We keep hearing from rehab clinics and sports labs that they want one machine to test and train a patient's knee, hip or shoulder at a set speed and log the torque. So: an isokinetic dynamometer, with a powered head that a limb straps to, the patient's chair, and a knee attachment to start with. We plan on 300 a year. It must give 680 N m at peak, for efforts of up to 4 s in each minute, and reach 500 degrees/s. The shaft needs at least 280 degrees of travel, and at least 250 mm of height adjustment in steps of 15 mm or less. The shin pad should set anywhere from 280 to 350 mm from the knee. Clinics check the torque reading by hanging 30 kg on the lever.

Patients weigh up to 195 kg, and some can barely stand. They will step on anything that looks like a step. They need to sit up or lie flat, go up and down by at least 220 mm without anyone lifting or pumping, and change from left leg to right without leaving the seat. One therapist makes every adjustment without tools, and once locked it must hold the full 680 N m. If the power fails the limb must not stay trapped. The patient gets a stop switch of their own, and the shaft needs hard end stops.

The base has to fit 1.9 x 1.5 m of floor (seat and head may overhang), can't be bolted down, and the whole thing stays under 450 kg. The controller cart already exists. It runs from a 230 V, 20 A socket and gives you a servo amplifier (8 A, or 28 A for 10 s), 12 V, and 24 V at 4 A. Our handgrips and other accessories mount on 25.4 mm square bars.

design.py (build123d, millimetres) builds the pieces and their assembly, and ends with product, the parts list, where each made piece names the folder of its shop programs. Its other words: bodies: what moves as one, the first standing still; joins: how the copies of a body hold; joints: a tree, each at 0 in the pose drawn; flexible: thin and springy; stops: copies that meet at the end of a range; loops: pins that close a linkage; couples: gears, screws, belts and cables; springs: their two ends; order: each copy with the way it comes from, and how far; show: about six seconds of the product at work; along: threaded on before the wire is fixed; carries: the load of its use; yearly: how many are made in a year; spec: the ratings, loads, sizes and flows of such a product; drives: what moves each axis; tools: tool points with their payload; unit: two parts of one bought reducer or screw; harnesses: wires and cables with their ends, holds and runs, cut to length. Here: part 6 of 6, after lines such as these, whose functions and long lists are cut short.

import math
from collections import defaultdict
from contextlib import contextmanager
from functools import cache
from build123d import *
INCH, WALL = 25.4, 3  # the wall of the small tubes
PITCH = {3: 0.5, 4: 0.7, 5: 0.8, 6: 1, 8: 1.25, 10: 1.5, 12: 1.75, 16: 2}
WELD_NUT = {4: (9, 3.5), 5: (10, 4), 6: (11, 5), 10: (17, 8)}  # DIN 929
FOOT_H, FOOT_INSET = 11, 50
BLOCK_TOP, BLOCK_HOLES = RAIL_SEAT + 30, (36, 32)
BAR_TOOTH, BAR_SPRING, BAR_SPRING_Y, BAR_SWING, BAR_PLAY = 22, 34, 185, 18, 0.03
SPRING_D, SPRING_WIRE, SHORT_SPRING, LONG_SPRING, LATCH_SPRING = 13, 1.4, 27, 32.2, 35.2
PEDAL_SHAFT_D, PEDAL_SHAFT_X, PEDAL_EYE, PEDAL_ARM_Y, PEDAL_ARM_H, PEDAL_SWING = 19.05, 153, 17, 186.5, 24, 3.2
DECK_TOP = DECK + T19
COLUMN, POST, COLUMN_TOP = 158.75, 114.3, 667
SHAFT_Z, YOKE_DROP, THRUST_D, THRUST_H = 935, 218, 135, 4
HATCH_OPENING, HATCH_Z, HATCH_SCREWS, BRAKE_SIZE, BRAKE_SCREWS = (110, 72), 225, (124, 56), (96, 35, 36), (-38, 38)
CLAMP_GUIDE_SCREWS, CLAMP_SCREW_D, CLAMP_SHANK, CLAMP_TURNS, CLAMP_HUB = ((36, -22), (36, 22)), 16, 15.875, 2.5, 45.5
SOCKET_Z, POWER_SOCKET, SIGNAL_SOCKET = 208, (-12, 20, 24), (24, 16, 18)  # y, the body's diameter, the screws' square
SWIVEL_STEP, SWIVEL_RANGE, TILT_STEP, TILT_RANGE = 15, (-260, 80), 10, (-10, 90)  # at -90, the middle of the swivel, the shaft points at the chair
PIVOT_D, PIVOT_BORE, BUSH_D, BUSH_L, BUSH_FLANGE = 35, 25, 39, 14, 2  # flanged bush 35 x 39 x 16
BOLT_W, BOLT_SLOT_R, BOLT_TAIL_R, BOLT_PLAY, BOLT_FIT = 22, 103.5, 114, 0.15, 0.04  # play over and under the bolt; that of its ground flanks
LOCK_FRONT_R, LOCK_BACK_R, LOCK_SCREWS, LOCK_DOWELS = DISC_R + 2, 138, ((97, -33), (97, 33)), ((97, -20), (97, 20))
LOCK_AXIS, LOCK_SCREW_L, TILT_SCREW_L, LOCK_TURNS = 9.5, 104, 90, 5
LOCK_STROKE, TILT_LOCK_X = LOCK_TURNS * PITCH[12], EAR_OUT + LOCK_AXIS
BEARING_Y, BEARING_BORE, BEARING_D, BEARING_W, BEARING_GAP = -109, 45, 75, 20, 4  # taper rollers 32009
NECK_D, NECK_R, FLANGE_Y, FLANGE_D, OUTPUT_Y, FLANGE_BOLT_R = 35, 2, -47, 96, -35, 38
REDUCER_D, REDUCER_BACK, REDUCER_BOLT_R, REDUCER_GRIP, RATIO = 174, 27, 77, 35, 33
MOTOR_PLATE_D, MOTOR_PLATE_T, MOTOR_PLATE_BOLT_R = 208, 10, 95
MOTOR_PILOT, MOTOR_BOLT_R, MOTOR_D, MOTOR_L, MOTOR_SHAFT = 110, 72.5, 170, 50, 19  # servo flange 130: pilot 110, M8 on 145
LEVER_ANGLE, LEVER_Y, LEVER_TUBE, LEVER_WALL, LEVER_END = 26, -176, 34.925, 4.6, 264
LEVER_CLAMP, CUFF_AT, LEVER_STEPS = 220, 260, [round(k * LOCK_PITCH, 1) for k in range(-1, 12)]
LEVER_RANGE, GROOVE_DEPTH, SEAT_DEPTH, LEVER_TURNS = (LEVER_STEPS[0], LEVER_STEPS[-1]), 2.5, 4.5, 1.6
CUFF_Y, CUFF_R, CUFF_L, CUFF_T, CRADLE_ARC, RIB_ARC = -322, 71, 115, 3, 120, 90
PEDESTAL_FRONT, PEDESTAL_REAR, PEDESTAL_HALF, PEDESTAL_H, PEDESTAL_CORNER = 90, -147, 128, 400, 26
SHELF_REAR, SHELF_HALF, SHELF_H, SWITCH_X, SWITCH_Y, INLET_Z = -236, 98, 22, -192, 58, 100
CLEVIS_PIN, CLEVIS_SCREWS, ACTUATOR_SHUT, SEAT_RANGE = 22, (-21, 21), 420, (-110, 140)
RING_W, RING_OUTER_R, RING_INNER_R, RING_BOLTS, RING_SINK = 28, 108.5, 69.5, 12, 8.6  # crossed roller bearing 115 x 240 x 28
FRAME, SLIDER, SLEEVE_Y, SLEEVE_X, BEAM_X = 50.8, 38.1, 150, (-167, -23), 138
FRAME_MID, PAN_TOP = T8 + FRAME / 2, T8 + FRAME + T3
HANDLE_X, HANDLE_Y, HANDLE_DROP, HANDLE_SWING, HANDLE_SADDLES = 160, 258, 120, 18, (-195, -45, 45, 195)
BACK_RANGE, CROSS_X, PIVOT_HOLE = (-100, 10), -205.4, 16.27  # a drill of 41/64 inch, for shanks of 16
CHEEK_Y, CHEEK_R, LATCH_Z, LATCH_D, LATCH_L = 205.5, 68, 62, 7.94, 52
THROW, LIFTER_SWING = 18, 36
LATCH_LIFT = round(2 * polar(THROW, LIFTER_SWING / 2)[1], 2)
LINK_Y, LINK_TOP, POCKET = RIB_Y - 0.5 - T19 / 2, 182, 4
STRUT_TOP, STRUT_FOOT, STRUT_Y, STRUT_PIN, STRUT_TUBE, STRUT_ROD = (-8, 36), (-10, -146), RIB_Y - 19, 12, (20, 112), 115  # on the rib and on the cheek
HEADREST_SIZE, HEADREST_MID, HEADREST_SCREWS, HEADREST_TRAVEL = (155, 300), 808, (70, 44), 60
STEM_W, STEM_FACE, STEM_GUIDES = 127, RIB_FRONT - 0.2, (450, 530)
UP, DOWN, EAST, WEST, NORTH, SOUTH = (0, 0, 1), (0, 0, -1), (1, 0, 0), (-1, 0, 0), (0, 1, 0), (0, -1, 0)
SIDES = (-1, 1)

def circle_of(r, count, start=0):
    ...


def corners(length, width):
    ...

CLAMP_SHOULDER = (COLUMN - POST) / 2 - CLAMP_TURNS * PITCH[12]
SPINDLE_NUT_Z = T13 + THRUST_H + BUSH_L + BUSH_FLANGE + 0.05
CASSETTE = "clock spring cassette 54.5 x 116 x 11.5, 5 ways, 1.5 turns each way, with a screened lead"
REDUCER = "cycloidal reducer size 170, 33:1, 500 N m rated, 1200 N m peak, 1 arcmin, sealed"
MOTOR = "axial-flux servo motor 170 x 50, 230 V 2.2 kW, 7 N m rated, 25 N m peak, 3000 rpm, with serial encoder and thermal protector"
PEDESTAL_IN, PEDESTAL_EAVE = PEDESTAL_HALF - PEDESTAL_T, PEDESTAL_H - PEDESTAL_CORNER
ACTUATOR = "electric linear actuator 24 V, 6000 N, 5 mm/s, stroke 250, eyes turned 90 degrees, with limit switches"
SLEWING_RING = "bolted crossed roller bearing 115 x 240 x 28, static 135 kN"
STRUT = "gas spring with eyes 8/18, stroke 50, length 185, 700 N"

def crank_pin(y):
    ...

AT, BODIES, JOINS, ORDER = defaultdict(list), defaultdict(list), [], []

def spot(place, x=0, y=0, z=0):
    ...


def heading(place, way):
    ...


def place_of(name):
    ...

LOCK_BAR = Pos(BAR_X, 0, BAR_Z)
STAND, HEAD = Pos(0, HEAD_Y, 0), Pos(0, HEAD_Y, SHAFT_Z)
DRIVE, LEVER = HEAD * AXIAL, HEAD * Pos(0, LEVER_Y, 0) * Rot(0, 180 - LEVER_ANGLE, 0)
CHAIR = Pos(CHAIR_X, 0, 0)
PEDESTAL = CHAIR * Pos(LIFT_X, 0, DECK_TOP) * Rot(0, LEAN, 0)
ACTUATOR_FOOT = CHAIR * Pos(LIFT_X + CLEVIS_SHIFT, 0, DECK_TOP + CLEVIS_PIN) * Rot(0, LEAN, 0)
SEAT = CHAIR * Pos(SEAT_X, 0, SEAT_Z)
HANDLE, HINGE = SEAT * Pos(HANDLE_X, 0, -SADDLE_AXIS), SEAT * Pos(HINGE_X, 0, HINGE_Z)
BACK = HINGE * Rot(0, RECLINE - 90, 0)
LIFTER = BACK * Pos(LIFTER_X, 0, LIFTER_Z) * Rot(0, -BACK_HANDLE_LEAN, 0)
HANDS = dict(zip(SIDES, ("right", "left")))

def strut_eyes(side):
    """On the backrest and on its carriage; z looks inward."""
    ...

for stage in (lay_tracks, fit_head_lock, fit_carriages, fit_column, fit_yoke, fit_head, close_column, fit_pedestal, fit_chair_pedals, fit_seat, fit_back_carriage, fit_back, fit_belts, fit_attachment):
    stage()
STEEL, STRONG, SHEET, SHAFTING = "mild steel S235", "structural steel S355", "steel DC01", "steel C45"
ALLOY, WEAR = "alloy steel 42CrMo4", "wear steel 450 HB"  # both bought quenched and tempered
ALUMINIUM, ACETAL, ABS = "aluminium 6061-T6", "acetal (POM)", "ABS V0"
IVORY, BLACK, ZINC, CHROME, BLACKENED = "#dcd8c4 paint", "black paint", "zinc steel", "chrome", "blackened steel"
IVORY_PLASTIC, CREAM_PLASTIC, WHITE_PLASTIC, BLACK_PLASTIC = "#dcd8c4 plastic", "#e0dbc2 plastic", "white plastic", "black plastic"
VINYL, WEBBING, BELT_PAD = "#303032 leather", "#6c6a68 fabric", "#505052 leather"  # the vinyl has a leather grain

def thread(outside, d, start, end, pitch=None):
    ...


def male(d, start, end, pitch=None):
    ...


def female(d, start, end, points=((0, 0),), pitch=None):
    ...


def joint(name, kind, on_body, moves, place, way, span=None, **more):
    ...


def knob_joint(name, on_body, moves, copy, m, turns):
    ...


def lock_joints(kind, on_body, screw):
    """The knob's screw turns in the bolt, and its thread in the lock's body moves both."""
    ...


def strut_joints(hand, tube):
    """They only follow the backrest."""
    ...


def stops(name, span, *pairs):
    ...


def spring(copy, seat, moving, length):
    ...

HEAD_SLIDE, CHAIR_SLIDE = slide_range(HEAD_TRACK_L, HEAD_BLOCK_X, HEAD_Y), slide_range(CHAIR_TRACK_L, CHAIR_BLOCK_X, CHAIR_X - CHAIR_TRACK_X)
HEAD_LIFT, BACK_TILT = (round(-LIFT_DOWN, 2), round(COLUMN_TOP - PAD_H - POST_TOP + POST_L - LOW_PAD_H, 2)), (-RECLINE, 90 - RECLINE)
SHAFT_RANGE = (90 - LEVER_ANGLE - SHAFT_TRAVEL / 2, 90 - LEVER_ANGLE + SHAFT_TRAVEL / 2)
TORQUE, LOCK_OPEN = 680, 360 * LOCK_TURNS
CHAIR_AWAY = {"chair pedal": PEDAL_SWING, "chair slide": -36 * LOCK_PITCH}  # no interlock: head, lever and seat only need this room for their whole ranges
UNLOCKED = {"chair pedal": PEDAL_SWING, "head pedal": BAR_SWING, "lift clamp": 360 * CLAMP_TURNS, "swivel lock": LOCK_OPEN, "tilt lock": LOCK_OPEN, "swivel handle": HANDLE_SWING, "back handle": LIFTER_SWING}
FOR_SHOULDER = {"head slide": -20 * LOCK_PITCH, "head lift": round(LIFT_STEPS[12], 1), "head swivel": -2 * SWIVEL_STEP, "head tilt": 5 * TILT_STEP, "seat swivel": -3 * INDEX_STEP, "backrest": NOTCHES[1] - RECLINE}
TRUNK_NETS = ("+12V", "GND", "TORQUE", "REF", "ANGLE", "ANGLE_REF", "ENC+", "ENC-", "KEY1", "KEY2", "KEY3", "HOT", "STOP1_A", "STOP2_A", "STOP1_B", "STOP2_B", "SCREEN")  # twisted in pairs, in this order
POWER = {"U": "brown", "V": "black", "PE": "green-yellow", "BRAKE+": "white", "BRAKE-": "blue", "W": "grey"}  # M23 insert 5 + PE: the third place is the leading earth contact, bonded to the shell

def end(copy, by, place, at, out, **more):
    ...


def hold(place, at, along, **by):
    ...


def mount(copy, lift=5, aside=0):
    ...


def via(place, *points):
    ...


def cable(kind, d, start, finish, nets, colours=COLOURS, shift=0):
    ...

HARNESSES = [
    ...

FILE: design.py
    {"name": "Hose",
     "ends": {"power": end("Power socket-1", "M23 6", place_of("Power plug-1"), (0, 0, 48), UP, drawn="Power plug-1"),
              "signal": end("Signal socket-1", "M12 17", place_of("Signal plug-1"), (0, 0, 44), UP, drawn="Signal plug-1"),
              "cart": {"by": "open", "at": [203, -691, 12], "out": [0.6, 0.8, 0]}},
     "holds": {"fork": hold(STAND, (225, -14, SOCKET_Z - 12), (0.95, -0.15, -0.27))},
     "runs": [["power", 94, "fork"], ["signal", 110, "fork"],
              {"via": ["fork", 1545, [350, 420, 100], [518, 129, 12], [584, -136, 12], [498, -372, 12], [305, -547, 12], "cart"], "cover": "grey sleeve"}],
     "cables": [cable("6x1.5 screened cable", 11, "power", "cart", POWER, POWER.values()), cable("9x2x0.14 screened twisted-pair cable", 8, "signal", "cart", TRUNK_NETS, shift=len(POWER))]},
    {"name": "Lift lead", "after": "@pedestal",
     "ends": {"cart": {"by": "open", "at": [-1560, -380, 4], "out": [0.3, 0.95, 0]},
              "cores": {"by": "strip", "body": "chair carriage", **hold(PEDESTAL, (PEDESTAL_REAR + 26, 0, INLET_Z), EAST)},
              "motor": end("Actuator housing-1", "Micro-Fit 2", ACTUATOR_FOOT, (0, 50, 22), DOWN, fitted_in_place=True, after="@actuator"),
              **{name: end(f"Foot switch-{k}", "solder", place_of(f"Foot switch-{k}"), (7, 0, -15), EAST, row=[0, 1, 0], pitch=3.5) for k, name in ((1, "raise"), (2, "lower"))}},
     "holds": {"clip": hold(place_of("Lead clip-1"), (13, 0, 6), NORTH, by="Lead clip-1"), "grip": hold(place_of("Cord grip-1"), (0, 0, 6), DOWN, by="Cord grip-1"),
               "tail": hold(place_of("Lead clip-2"), (13, 0, 6), SOUTH, by="Lead clip-2"), "fork": hold(PEDESTAL, (-80, 0, 72), DOWN), "deck": mount("Tie mount-3", 3)},
     "runs": [["cart", 540, [-1440, -100, 10], "clip", 1060, [-1395, 280, 12], [-1250, 480, 4], [-1040, 440, 4], [-890, 260, 6], [-815, 190, 55], "tail",
               320, *via(CHAIR, (-160, 40, 285), (-182, 145, 230)), "grip", 34, "cores", 53, "fork"],
              *[{"via": ["fork", 230, *via(CHAIR, (-50, side * 40, DECK_TOP + 20), (-105, side * 45, DECK_TOP + 9)), name], "cover": "sleeve"} for side, name in zip(SIDES, ("raise", "lower"))],
              ["fork", 125, *via(PEDESTAL, (-98, 25, 25)), "deck", 85, "motor"]],
     "wires": [["+24V", "cores.1", "raise.1", "0.75 mm2 red", 4], ["+24V", "raise.1", "lower.1", "0.75 mm2 red", 4],
               ["0V", "cores.2", "raise.2", "0.75 mm2 black", 4], ["0V", "raise.2", "lower.2", "0.75 mm2 black", 4],
               ["LIFT_A", "raise.3", "motor.1", "0.75 mm2 brown", 4], ["LIFT_B", "lower.3", "motor.2", "0.75 mm2 blue", 4]],
     "cables": [cable("2x0.75 cable", 7, "cart", "cores", ("+24V", "0V"))]},
]

product = {
    "name": "Isokinetic dynamometer",
    "yearly": 300,
    "pieces": {
        "Head track tube": {"folder": "head_track_tube", "material": STEEL, "finish": IVORY},
        "Left chair tube": {"folder": "left_chair_tube", "material": STEEL, "finish": IVORY},
        "Right chair tube": {"folder": "right_chair_tube", "material": STEEL, "finish": IVORY},
        "Head nut strip": {"folder": "head_nut_strip", "material": STRONG, "finish": IVORY},
        "Chair nut strip": {"folder": "chair_nut_strip", "material": STRONG, "finish": IVORY},
        "Head track spine": {"folder": "head_track_spine", "material": STEEL, "finish": IVORY},
        "Chair track spine": {"folder": "chair_track_spine", "material": STEEL, "finish": IVORY},
        "Head track cover": {"folder": "head_track_cover", "material": STRONG, "finish": IVORY},
        "Chair track cover": {"folder": "chair_track_cover", "material": STRONG, "finish": IVORY},
        "End plate": {"folder": "end_plate", "material": STEEL, "finish": IVORY},
        "Joint plate": {"folder": "joint_plate", "material": STEEL, "finish": IVORY},
        "End cap": {"folder": "end_cap", "material": ABS, "finish": IVORY_PLASTIC},
        "Spring ledge": {"folder": "spring_ledge", "material": STEEL, "finish": IVORY},
        "Joint tongue": {"folder": "joint_tongue", "material": STRONG, "finish": IVORY},
        "Joint shim": {"folder": "joint_shim", "material": SHEET, "finish": ZINC},
        "Access plug": {"bought": "snap-in hole plug 19 for a wall of 5", "material": "PA6", "finish": IVORY_PLASTIC, "grams": 1},
        "Levelling foot": {"bought": "levelling foot 40, M10x25, with locknut and rubber pad", "material": "steel", "finish": "zinc steel", "grams": 75, "threads": male(10, FOOT_H, FOOT_H + 25)},
        "Head rail": {"bought": "profile rail and carriage 20, standard, 1220 long, 17.8 kN", "material": "bearing steel", "finish": "ground steel", "grams": 2700},
        "Head rail block": {"bought": "profile rail and carriage 20, standard, 1220 long, 17.8 kN", "material": "bearing steel", "finish": "ground steel", "grams": 300, "threads": female(5, 30, 24, corners(*BLOCK_HOLES))},
        "Chair rail": {"bought": "profile rail and carriage 20, standard, 1140 long, 17.8 kN", "material": "bearing steel", "finish": "ground steel", "grams": 2520},
        "Chair rail block": {"bought": "profile rail and carriage 20, standard, 1140 long, 17.8 kN", "material": "bearing steel", "finish": "ground steel", "grams": 300, "threads": female(5, 30, 24, corners(*BLOCK_HOLES))},
        "Buffer": {"bought": "rubber buffer 15 x 15, M4x8 stud", "material": "rubber NR", "finish": "black rubber", "grams": 5, "threads": male(4, 0, -8)},
        "Lock shaft": {"folder": "lock_shaft", "material": STRONG, "finish": IVORY},
        "Lock strip": {"folder": "lock_strip", "material": STRONG, "finish": IVORY},
        "Lock tooth": {"folder": "lock_tooth", "material": WEAR, "finish": IVORY},
        "Lock lug": {"folder": "lock_lug", "material": STEEL, "finish": IVORY},
        "Lock fork": {"folder": "lock_fork", "material": STEEL, "finish": IVORY},
        "Lock abutment": {"folder": "lock_abutment", "material": STEEL, "finish": IVORY},
        "Abutment nut": {"bought": "ISO4035 M10"},
        "Lock tube": {"folder": "lock_tube", "material": STEEL, "finish": IVORY},
        "Pedal": {"folder": "pedal", "material": STRONG, "finish": IVORY},
        "Pedal tread": {"folder": "pedal_tread", "material": "rubber", "finish": "#66686a rubber"},
        "Head pedal": {"folder": "head_pedal", "material": STRONG, "finish": IVORY},
        "Head pedal tread": {"folder": "head_pedal_tread", "material": "rubber", "finish": "#66686a rubber"},
        "Long spring": {"folder": "long_spring", "material": "spring steel", "finish": "blackened steel"},
        "Short spring": {"folder": "short_spring", "material": "spring steel", "finish": "blackened steel"},
        "Spring bolt": {"bought": "shoulder screw 6 x 40, M5, ISO 7379", "material": "alloy steel", "finish": "blackened steel", "grams": 13, "threads": male(5, -40, -49.5)},
        "Shoe": {"folder": "shoe", "material": STRONG, "finish": IVORY},
        "Side bar": {"folder": "side_bar", "material": STEEL, "finish": IVORY},
        "Head deck": {"folder": "head_deck", "material": STEEL, "finish": IVORY},
        "Riser": {"folder": "riser", "material": STEEL, "finish": IVORY},
        "Chair deck": {"folder": "chair_deck", "material": STEEL, "finish": IVORY},
        "Left skirt": {"folder": "left_skirt", "material": SHEET, "finish": IVORY},
        "Right skirt": {"folder": "right_skirt", "material": SHEET, "finish": IVORY},
        "Left rack": {"folder": "left_rack", "material": STRONG, "finish": ZINC},
        "Right rack": {"folder": "right_rack", "material": STRONG, "finish": ZINC},
        "Left pawl": {"folder": "left_pawl", "material": STRONG, "finish": ZINC},
        "Right pawl": {"folder": "right_pawl", "material": STRONG, "finish": ZINC},
        "Pedal shaft": {"folder": "pedal_shaft", "material": STRONG, "finish": IVORY},
        "Pedal arm": {"folder": "pedal_arm", "material": STRONG, "finish": IVORY},
        "Pedal stub": {"folder": "pedal_stub", "material": STRONG, "finish": IVORY},
        "Saddle": {"folder": "saddle", "material": ALUMINIUM, "finish": IVORY},
        "Pedal saddle": {"folder": "pedal_saddle", "material": ALUMINIUM, "finish": IVORY},
        "Diamond pin": {"bought": "diamond locating pin, head 8 g6 x 10, shank 8 m6 x 14", "material": "hardened steel, 60 HRC", "finish": "ground steel", "grams": 8},
        "Column foot": {"folder": "column_foot", "material": STEEL, "finish": IVORY},
        "Column": {"folder": "column", "material": STRONG, "finish": IVORY},
        "Hatch": {"folder": "hatch", "material": SHEET, "finish": IVORY},
        "Dynamic brake": {"bought": "dynamic brake unit for servo motors to 2.5 kW: 3 normally closed contacts 250 V, 3 resistors 1.5 ohm 100 J, coil 12 V", "material": "aluminium", "finish": "aluminium", "grams": 260, "threads": female(4, 0, -6, [(x, 0) for x in BRAKE_SCREWS])},
        "Clamp nut plate": {"folder": "clamp_nut_plate", "material": STEEL, "finish": ZINC},
        "Clamp guide": {"folder": "clamp_guide", "material": STEEL, "finish": ZINC},
        "Post stop": {"folder": "post_stop", "material": STEEL, "finish": IVORY},
        "Head post": {"folder": "head_post", "material": STRONG, "finish": CHROME},
        "Post bridge": {"folder": "post_bridge", "material": STEEL, "finish": CHROME},
        "Post plug": {"folder": "post_plug", "material": STEEL, "finish": CHROME},
        "Pad backing": {"folder": "pad_backing", "material": STRONG, "finish": ZINC},
        "Upper pad": {"folder": "upper_pad", "material": ACETAL, "finish": WHITE_PLASTIC},
        "Lower pad": {"folder": "lower_pad", "material": ACETAL, "finish": WHITE_PLASTIC},
        "Pad shim": {"folder": "pad_shim", "material": SHEET, "finish": ZINC},
        "Lower shim": {"folder": "lower_shim", "material": SHEET, "finish": ZINC},
        "Pad washer": {"bought": "ISO7089 M6"},
        "Column collar": {"folder": "column_collar", "material": STEEL, "finish": IVORY},
        "Gas spring rod": {"bought": "gas spring 10/22, stroke 300, M8 ends, 600 N", "material": "steel C35", "finish": CHROME, "grams": 240, "threads": male(8, 0, -10)},
        "Gas spring tube": {"bought": "gas spring 10/22, stroke 300, M8 ends, 600 N", "material": STEEL, "finish": BLACK, "grams": 310, "threads": female(8, 0, -12)},
        "Clamp block": {"folder": "clamp_block", "material": STEEL, "finish": IVORY},
        "Clamp screw": {"folder": "clamp_screw", "material": ALLOY, "finish": BLACKENED, "threads": male(12, CLAMP_SHOULDER + 4.5, CLAMP_HUB + 18)},
        "Lift lever": {"bought": "fixed clamping handle 92, M12x18 bush", "material": "zinc", "finish": BLACK, "grams": 160, "threads": female(12, 0, 18)},
        "Earth stud": {"bought": "earth stud M5, with collar, toothed washer and nut", "material": "brass", "finish": "nickel", "grams": 6, "threads": male(5, 0, -6)},
        "Power socket": {"bought": "flange socket M23, 6 pins, 630 V 28 A", "material": "brass", "finish": "nickel", "grams": 60, "threads": male(23, 5, 16, 1)},
        "Power plug": {"bought": "screened cable plug M23, 6 pins, 630 V 28 A, short", "material": "PA6", "finish": BLACK_PLASTIC, "grams": 70, "threads": female(23, 0, 11, pitch=1)},
        "Signal socket": {"bought": "flange socket M12 A, 17 pins, 30 V 1.5 A", "material": "brass", "finish": "nickel", "grams": 20, "threads": male(12, 5, 16, 1)},
        "Signal plug": {"bought": "screened cable plug M12 A, 17 pins, 30 V 1.5 A", "material": "PA6", "finish": BLACK_PLASTIC, "grams": 20, "threads": female(12, 0, 11, pitch=1)},
        "Swivel disc": {"folder": "swivel_disc", "material": STRONG, "finish": ZINC},
        "Spindle": {"folder": "spindle", "material": SHAFTING, "finish": BLACKENED, "threads": male(PIVOT_D, SPINDLE_NUT_Z - 1, SPINDLE_NUT_Z + 9, 1.5)},
        "Spindle nut": {"bought": "self-locking bearing nut M35x1.5, 52 x 8", "material": "steel", "finish": ZINC, "grams": 70, "threads": female(PIVOT_D, 0, 8, pitch=1.5)},
        "Thrust race": {"bought": "needle thrust bearing AXK 100135 with two AS washers, 100 x 135 x 6", "material": "bearing steel", "finish": "ground steel", "grams": 150},
        "Thrust washer": {"bought": "needle thrust bearing AXK 100135 with two AS washers, 100 x 135 x 6", "material": "bearing steel", "finish": "ground steel", "grams": 50},
        "Pivot bush": {"bought": "flanged plain bush 35 x 39 x 16, PTFE-lined bronze", "material": "bronze", "finish": "bronze", "grams": 40},
        "Lock body": {"folder": "lock_body", "material": STRONG, "finish": ZINC, "threads": [thread(False, 12, (BOLT_TAIL_R + LOCK_STROKE, 0, LOCK_AXIS), (LOCK_BACK_R, 0, LOCK_AXIS))]},
        "Lock bolt": {"folder": "lock_bolt", "material": WEAR, "finish": BLACKENED},
        "Lock screw": {"folder": "lock_screw", "material": ALLOY, "finish": BLACKENED, "threads": male(12, 11, 40) + male(12, LOCK_SCREW_L - 19, LOCK_SCREW_L)},
        "Tilt screw": {"folder": "tilt_screw", "material": ALLOY, "finish": BLACKENED, "threads": male(12, 11, 40) + male(12, TILT_SCREW_L - 19, TILT_SCREW_L)},
        "Lock knob": {"bought": "cross knob 63, M12 threaded bush, DIN 6335", "material": "PA6-GF30", "finish": BLACK_PLASTIC, "grams": 65, "threads": female(12, 0, 18)},
        "Yoke": {"folder": "yoke", "material": "aluminium A356", "finish": IVORY},
        "Left arm cover": {"folder": "left_arm_cover", "material": SHEET, "finish": IVORY},
        "Right arm cover": {"folder": "right_arm_cover", "material": SHEET, "finish": IVORY},
        "Arm plug": {"bought": "snap-in hole plug 19", "material": "PA6", "finish": BLACK_PLASTIC, "grams": 1},
        "Well plug": {"bought": "rubber blanking plug 66", "material": "rubber EPDM", "finish": "#dcd8c4 rubber", "grams": 14},
        "Trunnion": {"folder": "trunnion", "material": ALLOY, "finish": BLACKENED},
        "Tilt sector": {"folder": "tilt_sector", "material": ALLOY, "finish": BLACKENED},
        "Switch holder": {"folder": "switch_holder", "material": SHEET, "finish": BLACK},
        "Hand switch": {"bought": "hand-held stop switch, 2 normally closed contacts, 24 V 1 A", "material": "ABS", "finish": BLACK_PLASTIC, "grams": 45},
        "Switch socket": {"bought": "panel socket M8 A, 4 pins, 30 V 3 A, M10x0.75 bush", "material": "brass", "finish": "nickel", "grams": 6, "threads": male(10, 0, -12, 0.75) + female(8, 3, -4, pitch=1)},
        "Switch nut": {"bought": "panel nut M10x0.75", "material": "brass", "finish": "nickel", "grams": 1, "threads": female(10, 0, 3, pitch=0.75)},
        "Switch plug": {"bought": "angled cable plug M8 A, 4 pins, with coupling screw", "material": "PVC", "finish": BLACK_PLASTIC, "grams": 8, "threads": male(8, 0, -6, 1)},
        "Front cover": {"folder": "front_cover", "material": ABS, "finish": CREAM_PLASTIC},
        "Rear cover": {"folder": "rear_cover", "material": ABS, "finish": CREAM_PLASTIC},
        "Button panel": {"folder": "button_panel", "material": "aluminium 5052-H32", "finish": "#b9bcc4 paint"},
        "Push button": {"bought": "panel push button 16, normally open, 24 V 1 A", "material": "PA6", "finish": "#2c3f66 plastic", "grams": 8, "threads": male(16, 0, -12, 1)},
        "Stop button": {"bought": "emergency stop button 16, mushroom 30, 2 normally closed contacts, 24 V 1 A", "material": "PA6", "finish": "#c0283c plastic", "grams": 18, "threads": male(16, 0, -12, 1)},
        "Button nut": {"bought": "panel nut M16x1", "material": "brass", "finish": "nickel", "grams": 3, "threads": female(16, 0, 3, pitch=1)},
        "Dial": {"folder": "dial", "material": "aluminium 5052-H32", "finish": "#1c1c1e anodised"},
        "Shaft stop": {"folder": "shaft_stop", "material": STRONG, "finish": "#d8c020 paint"},
        "Chassis": {"folder": "chassis", "material": "cast iron", "finish": "dark grey paint"},
        "Output shaft": {"folder": "output_shaft", "material": ALLOY, "finish": "ground steel"},
        "Gauge bridge": {"bought": "full bridge of four 350 ohm foil shear gauges on a wrap-round carrier, 5 V", "material": "polyimide", "finish": "#c8781e plastic", "grams": 1, "flexible": True},
        "Cassette case": {"bought": CASSETTE, "material": "PBT-GF30", "finish": BLACK_PLASTIC, "grams": 50},
        "Cassette hub": {"bought": CASSETTE, "material": "PBT-GF30", "finish": WHITE_PLASTIC, "grams": 25},
        "Magnet ring": {"bought": "magnetic scale ring 96 x 104 x 8, absolute", "material": "steel", "finish": BLACKENED, "grams": 70},
        "Angle sensor": {"bought": "absolute magnetic read head M12x1 x 66, 5 V, analogue output", "material": "brass", "finish": "nickel", "grams": 30, "threads": male(12, 0, 66, 1)},
        "Bearing cup": {"bought": "taper roller bearing 32009, 45 x 75 x 20", "material": "bearing steel", "finish": "ground steel", "grams": 120},
        "Bearing cone": {"bought": "taper roller bearing 32009, 45 x 75 x 20", "material": "bearing steel", "finish": "ground steel", "grams": 220},
        "Cup spacer": {"folder": "cup_spacer", "material": SHAFTING, "finish": BLACKENED},
        "Bearing nut": {"bought": "self-locking bearing nut M45x1.5, 65 x 10", "material": "steel", "finish": ZINC, "grams": 120, "threads": female(BEARING_BORE, 0, 10, pitch=1.5)},
        "Bearing cap": {"folder": "bearing_cap", "material": SHAFTING, "finish": BLACKENED},
        "Shaft seal": {"bought": "rotary shaft seal 40 x 52 x 7, NBR", "material": "rubber NBR", "finish": "black rubber", "grams": 12},
        "Reducer case": {"bought": REDUCER, "material": "steel", "finish": BLACKENED, "grams": 9400, "threads": female(6, REDUCER_BACK, REDUCER_BACK - 12, circle_of(MOTOR_PLATE_BOLT_R, 6))},
        "Reducer shim": {"folder": "reducer_shim", "material": SHEET, "finish": ZINC},
        "Reducer output": {"bought": REDUCER, "material": "steel", "finish": "ground steel", "grams": 1900, "threads": female(8, OUTPUT_Y, OUTPUT_Y + 15, circle_of(FLANGE_BOLT_R, 8))},
        "Reducer input": {"bought": REDUCER, "material": "steel", "finish": "ground steel", "grams": 250},
        "Motor plate": {"folder": "motor_plate", "material": ALUMINIUM, "finish": "aluminium"},
        "Motor stator": {"bought": MOTOR, "material": "steel", "finish": BLACK, "grams": 5600, "threads": female(8, 0, 13, circle_of(MOTOR_BOLT_R, 4, 45))},
        "Motor rotor": {"bought": MOTOR, "material": "steel", "finish": "ground steel", "grams": 1500},
        "Motor encoder": {"bought": MOTOR, "material": "aluminium", "finish": "aluminium", "grams": 120},
        "Tie mount": {"bought": "self-adhesive cable tie mount 19 x 19", "material": "PA6", "finish": WHITE_PLASTIC, "grams": 1},
        "Tie anchor": {"bought": "screw-on cable tie anchor, M4", "material": "PA6", "finish": WHITE_PLASTIC, "grams": 1},
        "Screen clamp": {"bought": "EMC screen clamp with strain relief, for cable of 8.5, screw M5", "material": "steel", "finish": "nickel", "grams": 14},
        "Cable clamp 7": {"bought": "rubber-lined steel P-clip 7 x 12, screw M5, DIN 3016", "material": "steel", "finish": ZINC, "grams": 5},
        "Cable clamp 9": {"bought": "rubber-lined steel P-clip 9 x 12, screw M5, DIN 3016", "material": "steel", "finish": ZINC, "grams": 6},
        "Cable clamp 12": {"bought": "rubber-lined steel P-clip 12 x 12, screw M5, DIN 3016", "material": "steel", "finish": ZINC, "grams": 7},
        "Clamp nut": {"bought": "serrated flange nut M5, DIN 6923", "material": "steel", "finish": ZINC, "grams": 2, "threads": female(5, 0, 5)},
        "Head board": {"folder": "head_board", "material": "FR4", "finish": "green plastic"},
        "Stop dog": {"folder": "stop_dog", "material": WEAR, "finish": BLACKENED},
        "Lever hub": {"folder": "lever_hub", "material": STRONG, "finish": CHROME},
        "Shaft knob": {"bought": "fluted hand knob 60 with collar, M10x25 stud", "material": "PA6-GF30", "finish": BLACK_PLASTIC, "grams": 110, "threads": male(10, 0, -25)},
        "Lever tube": {"folder": "lever_tube", "material": STRONG, "finish": CHROME},
        "Lever gusset": {"folder": "lever_gusset", "material": STRONG, "finish": CHROME},
        "Lever boss": {"folder": "lever_boss", "material": STEEL, "finish": CHROME},
        "Lever knob": {"bought": "star knob 40, M10x25 steel stud, DIN 6336", "material": "PA6-GF30", "finish": BLACK_PLASTIC, "grams": 35, "threads": male(10, 0, -25)},
        "Clamp knob": {"bought": "star knob 40, M8x20 stud, DIN 6336", "material": "PA6-GF30", "finish": BLACK_PLASTIC, "grams": 25, "threads": male(8, 0, -20)},
        "Lever bar": {"folder": "lever_bar", "material": ALLOY, "finish": CHROME},
        "Drop link": {"folder": "drop_link", "material": STRONG, "finish": CHROME},
        "Cuff rod": {"folder": "cuff_rod", "material": STRONG, "finish": CHROME},
        "Cuff sleeve": {"folder": "cuff_sleeve", "material": STRONG, "finish": BLACK},
        "Cuff washer": {"folder": "cuff_washer", "material": STEEL, "finish": ZINC},
        "Cradle rib": {"folder": "cradle_rib", "material": STRONG, "finish": BLACK},
        "Calf cradle": {"folder": "calf_cradle", "material": STRONG, "finish": BLACK},
        "Cuff": {"folder": "cuff", "material": "fabric", "finish": "black fabric"},
        "Hook flap": {"folder": "hook_flap", "material": "fabric", "finish": "black fabric"},
        "Shin pad": {"folder": "shin_pad", "material": "foam", "finish": "#38383a fabric"},
        "Pedestal side": {"folder": "pedestal_side", "material": STRONG, "finish": IVORY},
        "Scale side": {"folder": "scale_side", "material": STRONG, "finish": IVORY},
        "Pointer": {"bought": "shoulder screw 6 x 40, M5, ISO 7379, with a red head", "material": "alloy steel", "finish": "#c0283c paint", "grams": 13, "threads": male(5, -40, -49.5)},
        "Pedestal front": {"folder": "pedestal_front", "material": STRONG, "finish": IVORY},
        "Bulkhead": {"folder": "bulkhead", "material": STRONG, "finish": IVORY},
        "Pedestal cap": {"folder": "pedestal_cap", "material": SHEET, "finish": IVORY},
        "Pedestal back": {"folder": "pedestal_back", "material": SHEET, "finish": IVORY},
        "Switch shelf": {"folder": "switch_shelf", "material": SHEET, "finish": IVORY},
        "Foot switch": {"bought": "foot button 64, changeover, 24 V 10 A, M16x1 bush", "material": "PA6", "finish": "black rubber", "grams": 60, "threads": male(16, 0, -12, 1)},
        "Cord grip": {"bought": "cord grip M16x1 for cable of 7", "material": "PA6", "finish": BLACK_PLASTIC, "grams": 8, "threads": male(16, 0, -9, 1)},
        "Lead clip": {"bought": "cable clip for cable of 7, screw M5", "material": "PA6", "finish": BLACK_PLASTIC, "grams": 2},
        "Corner guide": {"folder": "corner_guide", "material": ACETAL, "finish": WHITE_PLASTIC},
        "Guide washer": {"bought": "large washer M10, 30 x 2.5, ISO 7093", "material": "steel", "finish": BLACKENED, "grams": 12},
        "Guide shim": {"folder": "guide_shim", "material": SHEET, "finish": ZINC},
        "Seat post": {"folder": "seat_post", "material": STRONG, "finish": CHROME},
        "Seat post frame": {"folder": "seat_post_frame", "material": STEEL, "finish": CHROME},
        "Clevis": {"folder": "clevis", "material": STEEL, "finish": ZINC},
        "Clevis nut": {"bought": "ISO7040 M10"},
        "Actuator housing": {"bought": ACTUATOR, "material": "aluminium and zinc", "finish": "aluminium", "grams": 1560},
        "Actuator rod": {"bought": ACTUATOR, "material": "stainless steel", "finish": CHROME, "grams": 740},
        "Index disc": {"folder": "index_disc", "material": STEEL, "finish": CHROME},
        "Slewing ring outer": {"bought": SLEWING_RING, "material": "bearing steel", "finish": "ground steel", "grams": 3971},
        "Slewing ring inner": {"bought": SLEWING_RING, "material": "bearing steel", "finish": "ground steel", "grams": 2829, "threads": female(8, RING_W, 0, circle_of(RING_INNER_R, RING_BOLTS))},
        "Outer ring shim": {"folder": "outer_ring_shim", "material": SHEET, "finish": ZINC},
        "Inner ring shim": {"folder": "inner_ring_shim", "material": SHEET, "finish": ZINC},
        "Seat plate": {"folder": "seat_plate", "material": STEEL, "finish": IVORY},
        "Seat sleeve": {"folder": "seat_sleeve", "material": STRONG, "finish": IVORY},
        "Slide bush": {"folder": "slide_bush", "material": "PA12", "finish": WHITE_PLASTIC},
        "Floating bush": {"folder": "floating_bush", "material": "PA12", "finish": WHITE_PLASTIC},
        "Seat beam": {"folder": "seat_beam", "material": STEEL, "finish": IVORY},
        "Seat rib": {"folder": "seat_rib", "material": STRONG, "finish": IVORY},
        "Cross rib": {"folder": "cross_rib", "material": STRONG, "finish": IVORY},
        "Seat pan": {"folder": "seat_pan", "material": STEEL, "finish": IVORY},
        "Receiver": {"folder": "receiver", "material": STEEL, "finish": IVORY},
        "Receiver knob": {"bought": "star knob 32, M6x12 stud, DIN 6336", "material": "PA6-GF30", "finish": BLACK_PLASTIC, "grams": 12, "threads": male(6, 0, -12)},
        "Grip stub": {"folder": "grip_stub", "material": STEEL, "finish": IVORY},
        "Grip post": {"folder": "grip_post", "material": STEEL, "finish": IVORY},
        "Grip bar": {"folder": "grip_bar", "material": STEEL, "finish": IVORY},
        "Hand grip": {"bought": "rubber hand grip 16 x 110", "material": "rubber EPDM", "finish": "black rubber", "grams": 55},
        "Handle grip": {"bought": "rubber handle grip 12.7 x 55", "material": "rubber EPDM", "finish": "black rubber", "grams": 12},
        "Tube plug": {"bought": "square tube plug 25.4", "material": "LDPE", "finish": IVORY_PLASTIC, "grams": 3},
        "Swivel handle": {"folder": "swivel_handle", "material": STEEL, "finish": IVORY},
        "Swivel pawl": {"folder": "swivel_pawl", "material": STRONG, "finish": IVORY},
        "Pawl cheek": {"folder": "pawl_cheek", "material": STEEL, "finish": IVORY},
        "Lead nut": {"folder": "lead_nut", "material": "brass C360", "finish": "brass", "threads": [thread(False, 16, (-INCH / 2, 0, FRAME / 2), (INCH / 2, 0, FRAME / 2))]},
        "Lead screw": {"bought": "ROD M16x250"},
        "Lead collar": {"folder": "lead_collar", "material": "brass C360", "finish": "brass"},
        "Crank": {"bought": "crank handle 64, M16 bush, with M6 set screw hole", "material": "PA6-GF30", "finish": BLACK_PLASTIC, "grams": 90, "threads": female(16, 0, 24) + [thread(False, 6, (-16, 0, 10), (-8, 0, 10))]},
        "Back slider": {"folder": "back_slider", "material": STRONG, "finish": IVORY},
        "Cross tube": {"folder": "cross_tube", "material": STEEL, "finish": IVORY},
        "Cheek": {"folder": "cheek", "material": STRONG, "finish": IVORY},
        "Hinge bolt": {"bought": "shoulder screw 16 x 10, M12, 8.8", "material": "alloy steel", "finish": ZINC, "grams": 62, "threads": male(12, -10, -28)},
        "Hinge nut": {"bought": "ISO4035 M12"},
        "Strut tube": {"bought": STRUT, "material": STEEL, "finish": BLACK, "grams": 75},
        "Strut rod": {"bought": STRUT, "material": "steel C35", "finish": CHROME, "grams": 50},
        "Strut pin": {"bought": "shoulder screw 8 x 12, M6, ISO 7379", "material": "alloy steel", "finish": BLACKENED, "grams": 12, "threads": male(6, -STRUT_PIN, -STRUT_PIN - 11)},
        "Rib post": {"folder": "rib_post", "material": STEEL, "finish": IVORY},
        "Cheek post": {"folder": "cheek_post", "material": STEEL, "finish": IVORY},
        "Back rib": {"folder": "back_rib", "material": STRONG, "finish": IVORY},
        "Back pan": {"folder": "back_pan", "material": STEEL, "finish": IVORY},
        "Latch rod": {"folder": "latch_rod", "material": ALLOY, "finish": BLACKENED},
        "Latch guide": {"folder": "latch_guide", "material": STRONG, "finish": IVORY},
        "Lifter rod": {"folder": "lifter_rod", "material": SHAFTING, "finish": ZINC},
        "Lifter crank": {"folder": "lifter_crank", "material": STRONG, "finish": ZINC},
        "Spring pin": {"bought": "slotted spring pin ISO 8752 4 x 24, heavy duty, 11.24 kN", "material": "spring steel", "finish": BLACKENED, "grams": 1.411},
        "Latch link": {"folder": "latch_link", "material": STEEL, "finish": ZINC},
        "Spring seat": {"folder": "spring_seat", "material": STEEL, "finish": IVORY},
        "Latch spring": {"folder": "latch_spring", "material": "spring steel", "finish": BLACKENED},
        "Back handle": {"bought": "lever handle 100 long, bore 12.7, with a cross hole of 4", "material": "PA6-GF30", "finish": BLACK_PLASTIC, "grams": 45},
        "Stem guide": {"folder": "stem_guide", "material": STRONG, "finish": IVORY},
        "Headrest stem": {"folder": "headrest_stem", "material": STRONG, "finish": IVORY},
        "Seat board": {"folder": "seat_board", "material": "plywood", "finish": "plywood"},
        "Seat foam": {"folder": "seat_foam", "material": "foam", "finish": "grey foam"},
        "Seat skin": {"folder": "seat_skin", "material": "fabric", "finish": VINYL},
        "Back board": {"folder": "back_board", "material": "plywood", "finish": "plywood"},
        "Back foam": {"folder": "back_foam", "material": "foam", "finish": "grey foam"},
        "Back skin": {"folder": "back_skin", "material": "fabric", "finish": VINYL},
        "Headrest board": {"folder": "headrest_board", "material": "plywood", "finish": "plywood"},
        "Headrest foam": {"folder": "headrest_foam", "material": "foam", "finish": "grey foam"},
        "Headrest skin": {"folder": "headrest_skin", "material": "fabric", "finish": VINYL},
        "Tee nut": {"bought": "tee nut M6 x 9", "material": "steel", "finish": ZINC, "grams": 4, "threads": female(6, 1.3, -9)},
        "Buckle": {"bought": "cam buckle clip for 50 mm webbing, with two ears", "material": "zinc", "finish": CHROME, "grams": 110},
        "Buckle tab": {"folder": "buckle_tab", "material": STRONG, "finish": IVORY},
        "Belt anchor": {"folder": "belt_anchor", "material": STRONG, "finish": BLACK},
        "Anchor bar": {"folder": "anchor_bar", "material": STRONG, "finish": BLACK},
        "Belt loop": {"folder": "belt_loop", "material": "fabric", "finish": WEBBING},
        "Lap belt": {"folder": "lap_belt", "material": "fabric", "finish": WEBBING},
        "Lap pad": {"folder": "lap_pad", "material": "foam", "finish": BELT_PAD},
        "Thigh belt": {"folder": "thigh_belt", "material": "fabric", "finish": WEBBING},
        "Thigh pad": {"folder": "thigh_pad", "material": "foam", "finish": BELT_PAD},
        "Inner sash": {"folder": "inner_sash", "material": "fabric", "finish": WEBBING},
        "Inner sash pad": {"folder": "inner_sash_pad", "material": "foam", "finish": BELT_PAD},
        "Outer sash": {"folder": "outer_sash", "material": "fabric", "finish": WEBBING},
        "Outer sash pad": {"folder": "outer_sash_pad", "material": "foam", "finish": BELT_PAD},
        "Button screw M3x6": {"bought": "ISO7380 M3x6"},
        "Button screw M4x6": {"bought": "ISO7380 M4x6"},
        "Button screw M4x8": {"bought": "ISO7380 M4x8"},
        "Button screw M4x10": {"bought": "ISO7380 M4x10"},
        "Button screw M4x12": {"bought": "ISO7380 M4x12"},
        "Button screw M4x16": {"bought": "ISO7380 M4x16"},
        "Button screw M5x10": {"bought": "ISO7380 M5x10"},
        "Button screw M5x12": {"bought": "ISO7380 M5x12"},
        "Button screw M6x16": {"bought": "ISO7380 M6x16"},
        "Button screw M6x30": {"bought": "ISO7380 M6x30"},
        "Button screw M10x40": {"bought": "ISO7380 M10x40", "finish": BLACKENED},
        "Cap screw M3x16": {"bought": "ISO4762 M3x16"},
        "Cap screw M5x6": {"bought": "ISO4762 M5x6"},
        "Cap screw M5x10": {"bought": "ISO4762 M5x10"},
        "Cap screw M5x20": {"bought": "ISO4762 M5x20"},
        "Cap screw M6x10": {"bought": "ISO4762 M6x10"},
        "Cap screw M6x16": {"bought": "ISO4762 M6x16"},
        "Cap screw M6x20": {"bought": "ISO4762 M6x20"},
        "Cap screw M6x30": {"bought": "ISO4762 M6x30"},
        "Cap screw M8x16": {"bought": "ISO4762 M8x16"},
        "Cap screw M8x20": {"bought": "ISO4762 M8x20"},
        "Cap screw M8x25": {"bought": "ISO4762 M8x25"},
        "Cap screw M8x30": {"bought": "ISO4762 M8x30"},
        "Black cap screw M8x30": {"bought": "ISO4762 M8x30", "finish": BLACKENED},
        "Cap screw M8x50": {"bought": "ISO4762 M8x50"},
        "Cap screw M10x25": {"bought": "ISO4762 M10x25"},
        "Cap screw M10x30": {"bought": "ISO4762 M10x30", "finish": BLACKENED},
        "Cap screw M10x70": {"bought": "ISO4762 M10x70"},
        "Cap screw M12x25": {"bought": "ISO4762 M12x25"},
        "Dowel 6x16": {"bought": "hardened dowel pin 6 m6 x 16, steel, ISO 8734", "material": "hardened steel, 60 HRC", "finish": "ground steel", "grams": 3.5},
        "Dowel 8x20": {"bought": "hardened dowel pin 8 m6 x 20, steel, ISO 8734", "material": "hardened steel, 60 HRC", "finish": "ground steel", "grams": 7.9},
        "Dowel 8x24": {"bought": "hardened dowel pin 8 m6 x 24, steel, ISO 8734", "material": "hardened steel, 60 HRC", "finish": "ground steel", "grams": 9.5},
        "Dowel 8x30": {"bought": "hardened dowel pin 8 m6 x 30, steel, ISO 8734", "material": "hardened steel, 60 HRC", "finish": "ground steel", "grams": 11.8},
        "Pillar M3x8": {"bought": "hexagon standoff M3 x 8, male-female", "material": "steel", "finish": ZINC, "grams": 2, "threads": male(3, 0, -4.5) + female(3, 8, 1.4)},
        "Pillar M5x25": {"bought": "hexagon standoff M5 x 25, male-female", "material": "steel", "finish": ZINC, "grams": 12, "threads": male(5, 0, -7.5) + female(5, 25, 14)},

        "Pillar M5x30": {"bought": "hexagon standoff M5 x 30, male-female", "material": "steel", "finish": ZINC, "grams": 14, "threads": male(5, 0, -7.5) + female(5, 30, 19)},
        "Pillar M5x50": {"bought": "hexagon standoff M5 x 50, male-female", "material": "steel", "finish": ZINC, "grams": 24, "threads": male(5, 0, -7.5) + female(5, 50, 39)},
        "Pillar M5x70": {"bought": "hexagon standoff M5 x 70, male-female", "material": "steel", "finish": ZINC, "grams": 34, "threads": male(5, 0, -7.5) + female(5, 70, 59)},
        "Pillar M5x80": {"bought": "hexagon standoff M5 x 80, male-female", "material": "steel", "finish": ZINC, "grams": 39, "threads": male(5, 0, -7.5) + female(5, 80, 69)},
        "Set screw M5x6": {"bought": "ISO4026 M5x6"},
        "Set screw M6x8": {"bought": "ISO4026 M6x8"},
        "Set screw M6x20": {"bought": "ISO4026 M6x20"},
        "Set screw M10x35": {"bought": "ISO4026 M10x35"},
        "Sunk screw M4x12": {"bought": "ISO10642 M4x12"},
        "Sunk screw M5x16": {"bought": "ISO10642 M5x16"},
        "Sunk screw M5x20": {"bought": "ISO10642 M5x20"},
        "Sunk screw M6x25": {"bought": "ISO10642 M6x25"},
        "Sunk screw M8x20": {"bought": "ISO10642 M8x20"},
        "Sunk screw M8x30": {"bought": "ISO10642 M8x30"},
        "Sunk screw M10x35": {"bought": "ISO10642 M10x35"},
        "Weld nut M4": {"bought": "hexagon weld nut M4, DIN 929", "material": STEEL, "finish": IVORY, "grams": 1.6, "threads": female(4, 0, WELD_NUT[4][1])},
        "Weld nut M5": {"bought": "hexagon weld nut M5, DIN 929", "material": STEEL, "finish": IVORY, "grams": 2.1, "threads": female(5, 0, WELD_NUT[5][1])},
        "Weld nut M6": {"bought": "hexagon weld nut M6, DIN 929", "material": STEEL, "finish": IVORY, "grams": 3.0, "threads": female(6, 0, WELD_NUT[6][1])},
        "Weld nut M10": {"bought": "hexagon weld nut M10, DIN 929", "material": STEEL, "finish": IVORY, "grams": 10.8, "threads": female(10, 0, WELD_NUT[10][1])},
    },
    "bodies": dict(BODIES),
    "joins": JOINS,
    "joints": [
        joint("head pedal", "hinge", "base", "head pedals", LOCK_BAR, SOUTH, (0, BAR_SWING)),
        joint("chair slide", "slide", "base", "chair carriage", CHAIR * Pos(0, 0, BLOCK_TOP), EAST, CHAIR_SLIDE, after={"chair pedal": PEDAL_SWING}, holds_by=["Dowel 8x20-1", "Right rack-1"]),
        joint("chair pedal", "hinge", "chair carriage", "chair pedals", place_of("Pedal shaft-1"), DOWN, (0, PEDAL_SWING)),
        joint("head slide", "slide", "base", "head carriage", STAND * Pos(0, 0, BLOCK_TOP), NORTH, HEAD_SLIDE, after={**CHAIR_AWAY, "head pedal": BAR_SWING}, holds_by=["Lock tooth-1", "Lock strip-1"]),
        knob_joint("lift clamp", "head carriage", "lift lever", "Clamp screw-1", 12, CLAMP_TURNS),
        joint("head lift", "slide", "head carriage", "head post", STAND * Pos(0, 0, COLUMN_TOP), UP, HEAD_LIFT, after={"lift clamp": 360 * CLAMP_TURNS}, holds_by=["Clamp screw-1", "Head post-1"]),
        joint("head swivel", "hinge", "head post", "yoke", HEAD * Pos(0, 0, -YOKE_DROP), UP, SWIVEL_RANGE, after={**CHAIR_AWAY, "swivel lock": LOCK_OPEN}, holds_by=["Lock bolt-1", "Swivel disc-1"]),
        *lock_joints("swivel", "yoke", "Lock screw-1"),
        joint("head tilt", "hinge", "yoke", "head", HEAD, WEST, TILT_RANGE, after={"tilt lock": LOCK_OPEN}, holds_by=["Lock bolt-2", "Tilt sector-1"]),
        *lock_joints("tilt", "head", "Tilt screw-1"),
        joint("servo shaft", "hinge", "head", "shaft", HEAD * Pos(0, BEARING_Y, 0), SOUTH, SHAFT_RANGE, after=CHAIR_AWAY),
        joint("motor", "hinge", "head", "rotor", HEAD * Pos(0, REDUCER_BACK, 0), SOUTH),
        knob_joint("lever clamp", "shaft", "lever knob", "Lever knob-1", 10, LEVER_TURNS),
        joint("lever length", "slide", "shaft", "lever bar", LEVER * Pos(0, 0, LEVER_CLAMP), UP, LEVER_RANGE, after={"lever clamp": round(360 * LEVER_TURNS)}, holds_by=["Lever knob-1", "Lever bar-1"]),
        joint("seat lift", "slide", "chair carriage", "seat post", PEDESTAL * Pos(0, 0, PEDESTAL_EAVE), UP, SEAT_RANGE),
        joint("seat swivel", "hinge", "seat post", "seat", SEAT, UP, after={**CHAIR_AWAY, "swivel handle": HANDLE_SWING}, holds_by=["Swivel pawl-1", "Index disc-1"]),
        joint("swivel handle", "hinge", "seat", "swivel handle", HANDLE, SOUTH, (0, HANDLE_SWING)),
        joint("back slide", "slide", "seat", "back carriage", SEAT * Pos(CROSS_X, 0, FRAME_MID), EAST, BACK_RANGE),
        joint("back crank", "hinge", "back carriage", "crank", SEAT * Pos(CROSS_X, 0, FRAME_MID), EAST, [360 * end / PITCH[16] for end in BACK_RANGE], holds_by="hand"),
        joint("backrest", "hinge", "back carriage", "back", HINGE, NORTH, BACK_TILT, after={"back handle": LIFTER_SWING}, holds_by=["Latch rod-1", "Cheek-1"]),
        joint("back handle", "hinge", "back", "back handles", LIFTER, SOUTH, (0, LIFTER_SWING)),
        *[joint(f"{hand} latch", "slide", "back", f"{hand} latch", BACK * Pos(0, side * LINK_Y, LATCH_Z), UP, (0, LATCH_LIFT)) for side, hand in HANDS.items()],
        *[each for k, hand in enumerate(HANDS.values(), 1) for each in strut_joints(hand, place_of(f"Strut tube-{k}"))],
        knob_joint("headrest clamp", "back", "headrest knob", "Clamp knob-1", 8, 0.5),
        joint("headrest", "slide", "back", "headrest", BACK * Pos(STEM_FACE, 0, STEM_GUIDES[1]), UP, (-HEADREST_TRAVEL, HEADREST_TRAVEL), after={"headrest clamp": 180}, holds_by=["Clamp knob-1", "Headrest stem-1"]),
    ],
    "stops": [
        *stops("head pedal", (0, BAR_SWING), ("Lock strip-1", "Lock tooth-1")),
        *stops("head slide", HEAD_SLIDE, ("Shoe-1", "Buffer-1"), ("Shoe-2", "Buffer-4")),
        *stops("chair pedal", (0, PEDAL_SWING), ("Buffer-9", "Chair deck-1"), ("Right pawl-1", "Riser-1")),
        *stops("chair slide", CHAIR_SLIDE, ("Shoe-7", "Buffer-5"), ("Shoe-8", "Buffer-8")),
        *stops("head lift", HEAD_LIFT, ("Head post-1", "Post stop-1"), ("Lower pad-1", "Upper pad-1")),
        *stops("head swivel", SWIVEL_RANGE, ("Dowel 6x16-3", "Dowel 6x16-1"), ("Dowel 6x16-3", "Dowel 6x16-2")),
        *stops("head tilt", TILT_RANGE, *[("Dowel 8x30-1", "Tilt sector-1")] * 2),
        *stops("swivel bolt", (0, LOCK_STROKE), ("Lock bolt-1", "Swivel disc-1"), ("Lock bolt-1", "Lock body-1")),
        *stops("tilt bolt", (0, LOCK_STROKE), ("Lock bolt-2", "Tilt sector-1"), ("Lock bolt-2", "Lock body-2")),
        *stops("servo shaft", SHAFT_RANGE, *[("Stop dog-1", "Shaft stop-1")] * 2),
        *stops("lever length", LEVER_RANGE, *[("Lever knob-1", "Lever bar-1")] * 2),
        *stops("swivel handle", (0, HANDLE_SWING), ("Swivel pawl-1", "Index disc-1"), ("Swivel pawl-1", "Seat plate-1")),
        *stops("back slide", BACK_RANGE, ("Cap screw M6x10-1", "Slide bush-2"), ("Cross tube-1", "Slide bush-1")),
        *stops("backrest", BACK_TILT, ("Back rib-1", "Dowel 8x20-9"), ("Back rib-1", "Dowel 8x20-10")),
        *[each for k, hand in enumerate(HANDS.values(), 1) for each in stops(f"{hand} latch", (0, LATCH_LIFT), *[(f"Latch link-{k}", "Lifter rod-1")] * 2)],
        *stops("headrest", (-HEADREST_TRAVEL, HEADREST_TRAVEL), ("Cap screw M5x6-2", "Stem guide-2"), ("Cap screw M5x6-1", "Stem guide-1")),
    ],
    "loops": [
        *[{"between": [f"{hand} latch", "back handles"], "at": spot(LIFTER, *crank_pin(side * LINK_Y)), "axis": NORTH, "type": "slot", "along": heading(BACK, EAST)} for side, hand in HANDS.items()],
        *[{"between": [f"{hand} strut rod", "back carriage"], "at": spot(strut_eyes(side)[1]), "axis": NORTH} for side, hand in HANDS.items()],
    ],
    "couples": [
        {"follows": "motor", "drive": "servo shaft", "ratio": -RATIO, "between": ["Reducer input-1", "Reducer output-1"], "unit": True},
        *[{"follows": f"{kind} bolt", "drive": f"{kind} lock", "ratio": PITCH[12] / 360, "between": pair} for kind, pair in (("swivel", ["Lock body-1", "Lock screw-1"]), ("tilt", ["Lock body-2", "Tilt screw-1"]))],
        {"follows": "back slide", "drive": "back crank", "ratio": PITCH[16] / 360, "between": ["Lead nut-1", "Lead screw-1"]},
    ],
    "drives": [
        # 7 and 25 N m through 33:1 at 85%; 3,000 rpm gives 545 degrees a second. From 500 the amplifier stops it in 12 degrees, also when a stop is pressed (22 with 20 ms of relay delay).
        # After a power cut the dynamic brake needs 21 (31 with that delay), in proportion to the speed, and then lets the limb sink slowly and be moved by hand.
        # So the cart's controller must keep the speed under 15 degrees a second for each degree that is left to the set limit: it slows from 33 degrees before it, and every stop ends inside the range.
        {"joint": "servo shaft", "by": ["Motor stator-1", "Motor rotor-1"], "rated": 196, "peak": 700, "speed": 500},
        {"joint": "seat lift", "by": ["Actuator housing-1", "Actuator rod-1"], "rated": 6000, "peak": 6000, "speed": 5, "brake": True},
    ],
    "tools": [{"on": "Calf cradle-1", "at": spot(LEVER, 0, CUFF_Y - LEVER_Y, CUFF_AT), "payload_kg": 30}],  # the calibration weights
    "springs": [
        *[spring(f"Long spring-{k}", "base", "head pedals", LONG_SPRING) for k in (1, 2)],
        *[spring(f"Short spring-{k}", "chair carriage", "chair pedals", SHORT_SPRING) for k in (1, 2, 3, 4)],
        spring("Short spring-5", "seat", "swivel handle", SHORT_SPRING),
        *[spring(f"Latch spring-{k}", f"{hand} latch", "back", LATCH_SPRING) for k, hand in enumerate(HANDS.values(), 1)],
    ],
    "harnesses": HARNESSES,
    "order": ORDER,
    "show": [
        {"move": {"servo shaft": 90 - LEVER_ANGLE}, "seconds": 0.7, "steady": True},
        {"move": {"servo shaft": -10 - LEVER_ANGLE}, "seconds": 1.1, "steady": True},
        {"move": {"servo shaft": 0}, "seconds": 0.4, "steady": True},
        {"move": UNLOCKED, "seconds": 0.4},
        {"move": {"chair slide": CHAIR_AWAY["chair slide"], "seat lift": -80}, "seconds": 0.7},
        {"move": FOR_SHOULDER, "seconds": 0.9},
        {"move": dict.fromkeys(UNLOCKED, 0), "seconds": 0.4},
        {"move": {"servo shaft": 130}, "seconds": 0.8, "steady": True},
        {"move": {"servo shaft": 0}, "seconds": 0.8, "steady": True},
    ],
    "carries": [{"on": ["Seat skin-1"], "newtons": 1915}],  # a patient of 195 kg
    "spec": {
        "grams": 340000,
        "volts": 230,
        "loads": [{"joint": "servo shaft", "newton_metres": TORQUE},
                  {"on": "Calf cradle-1", "newtons": round(1000 * TORQUE / CUFF_AT), "way": heading(LEVER, WEST), "at": spot(LEVER, CUFF_R, CUFF_Y - LEVER_Y, CUFF_AT)}],
    },
}
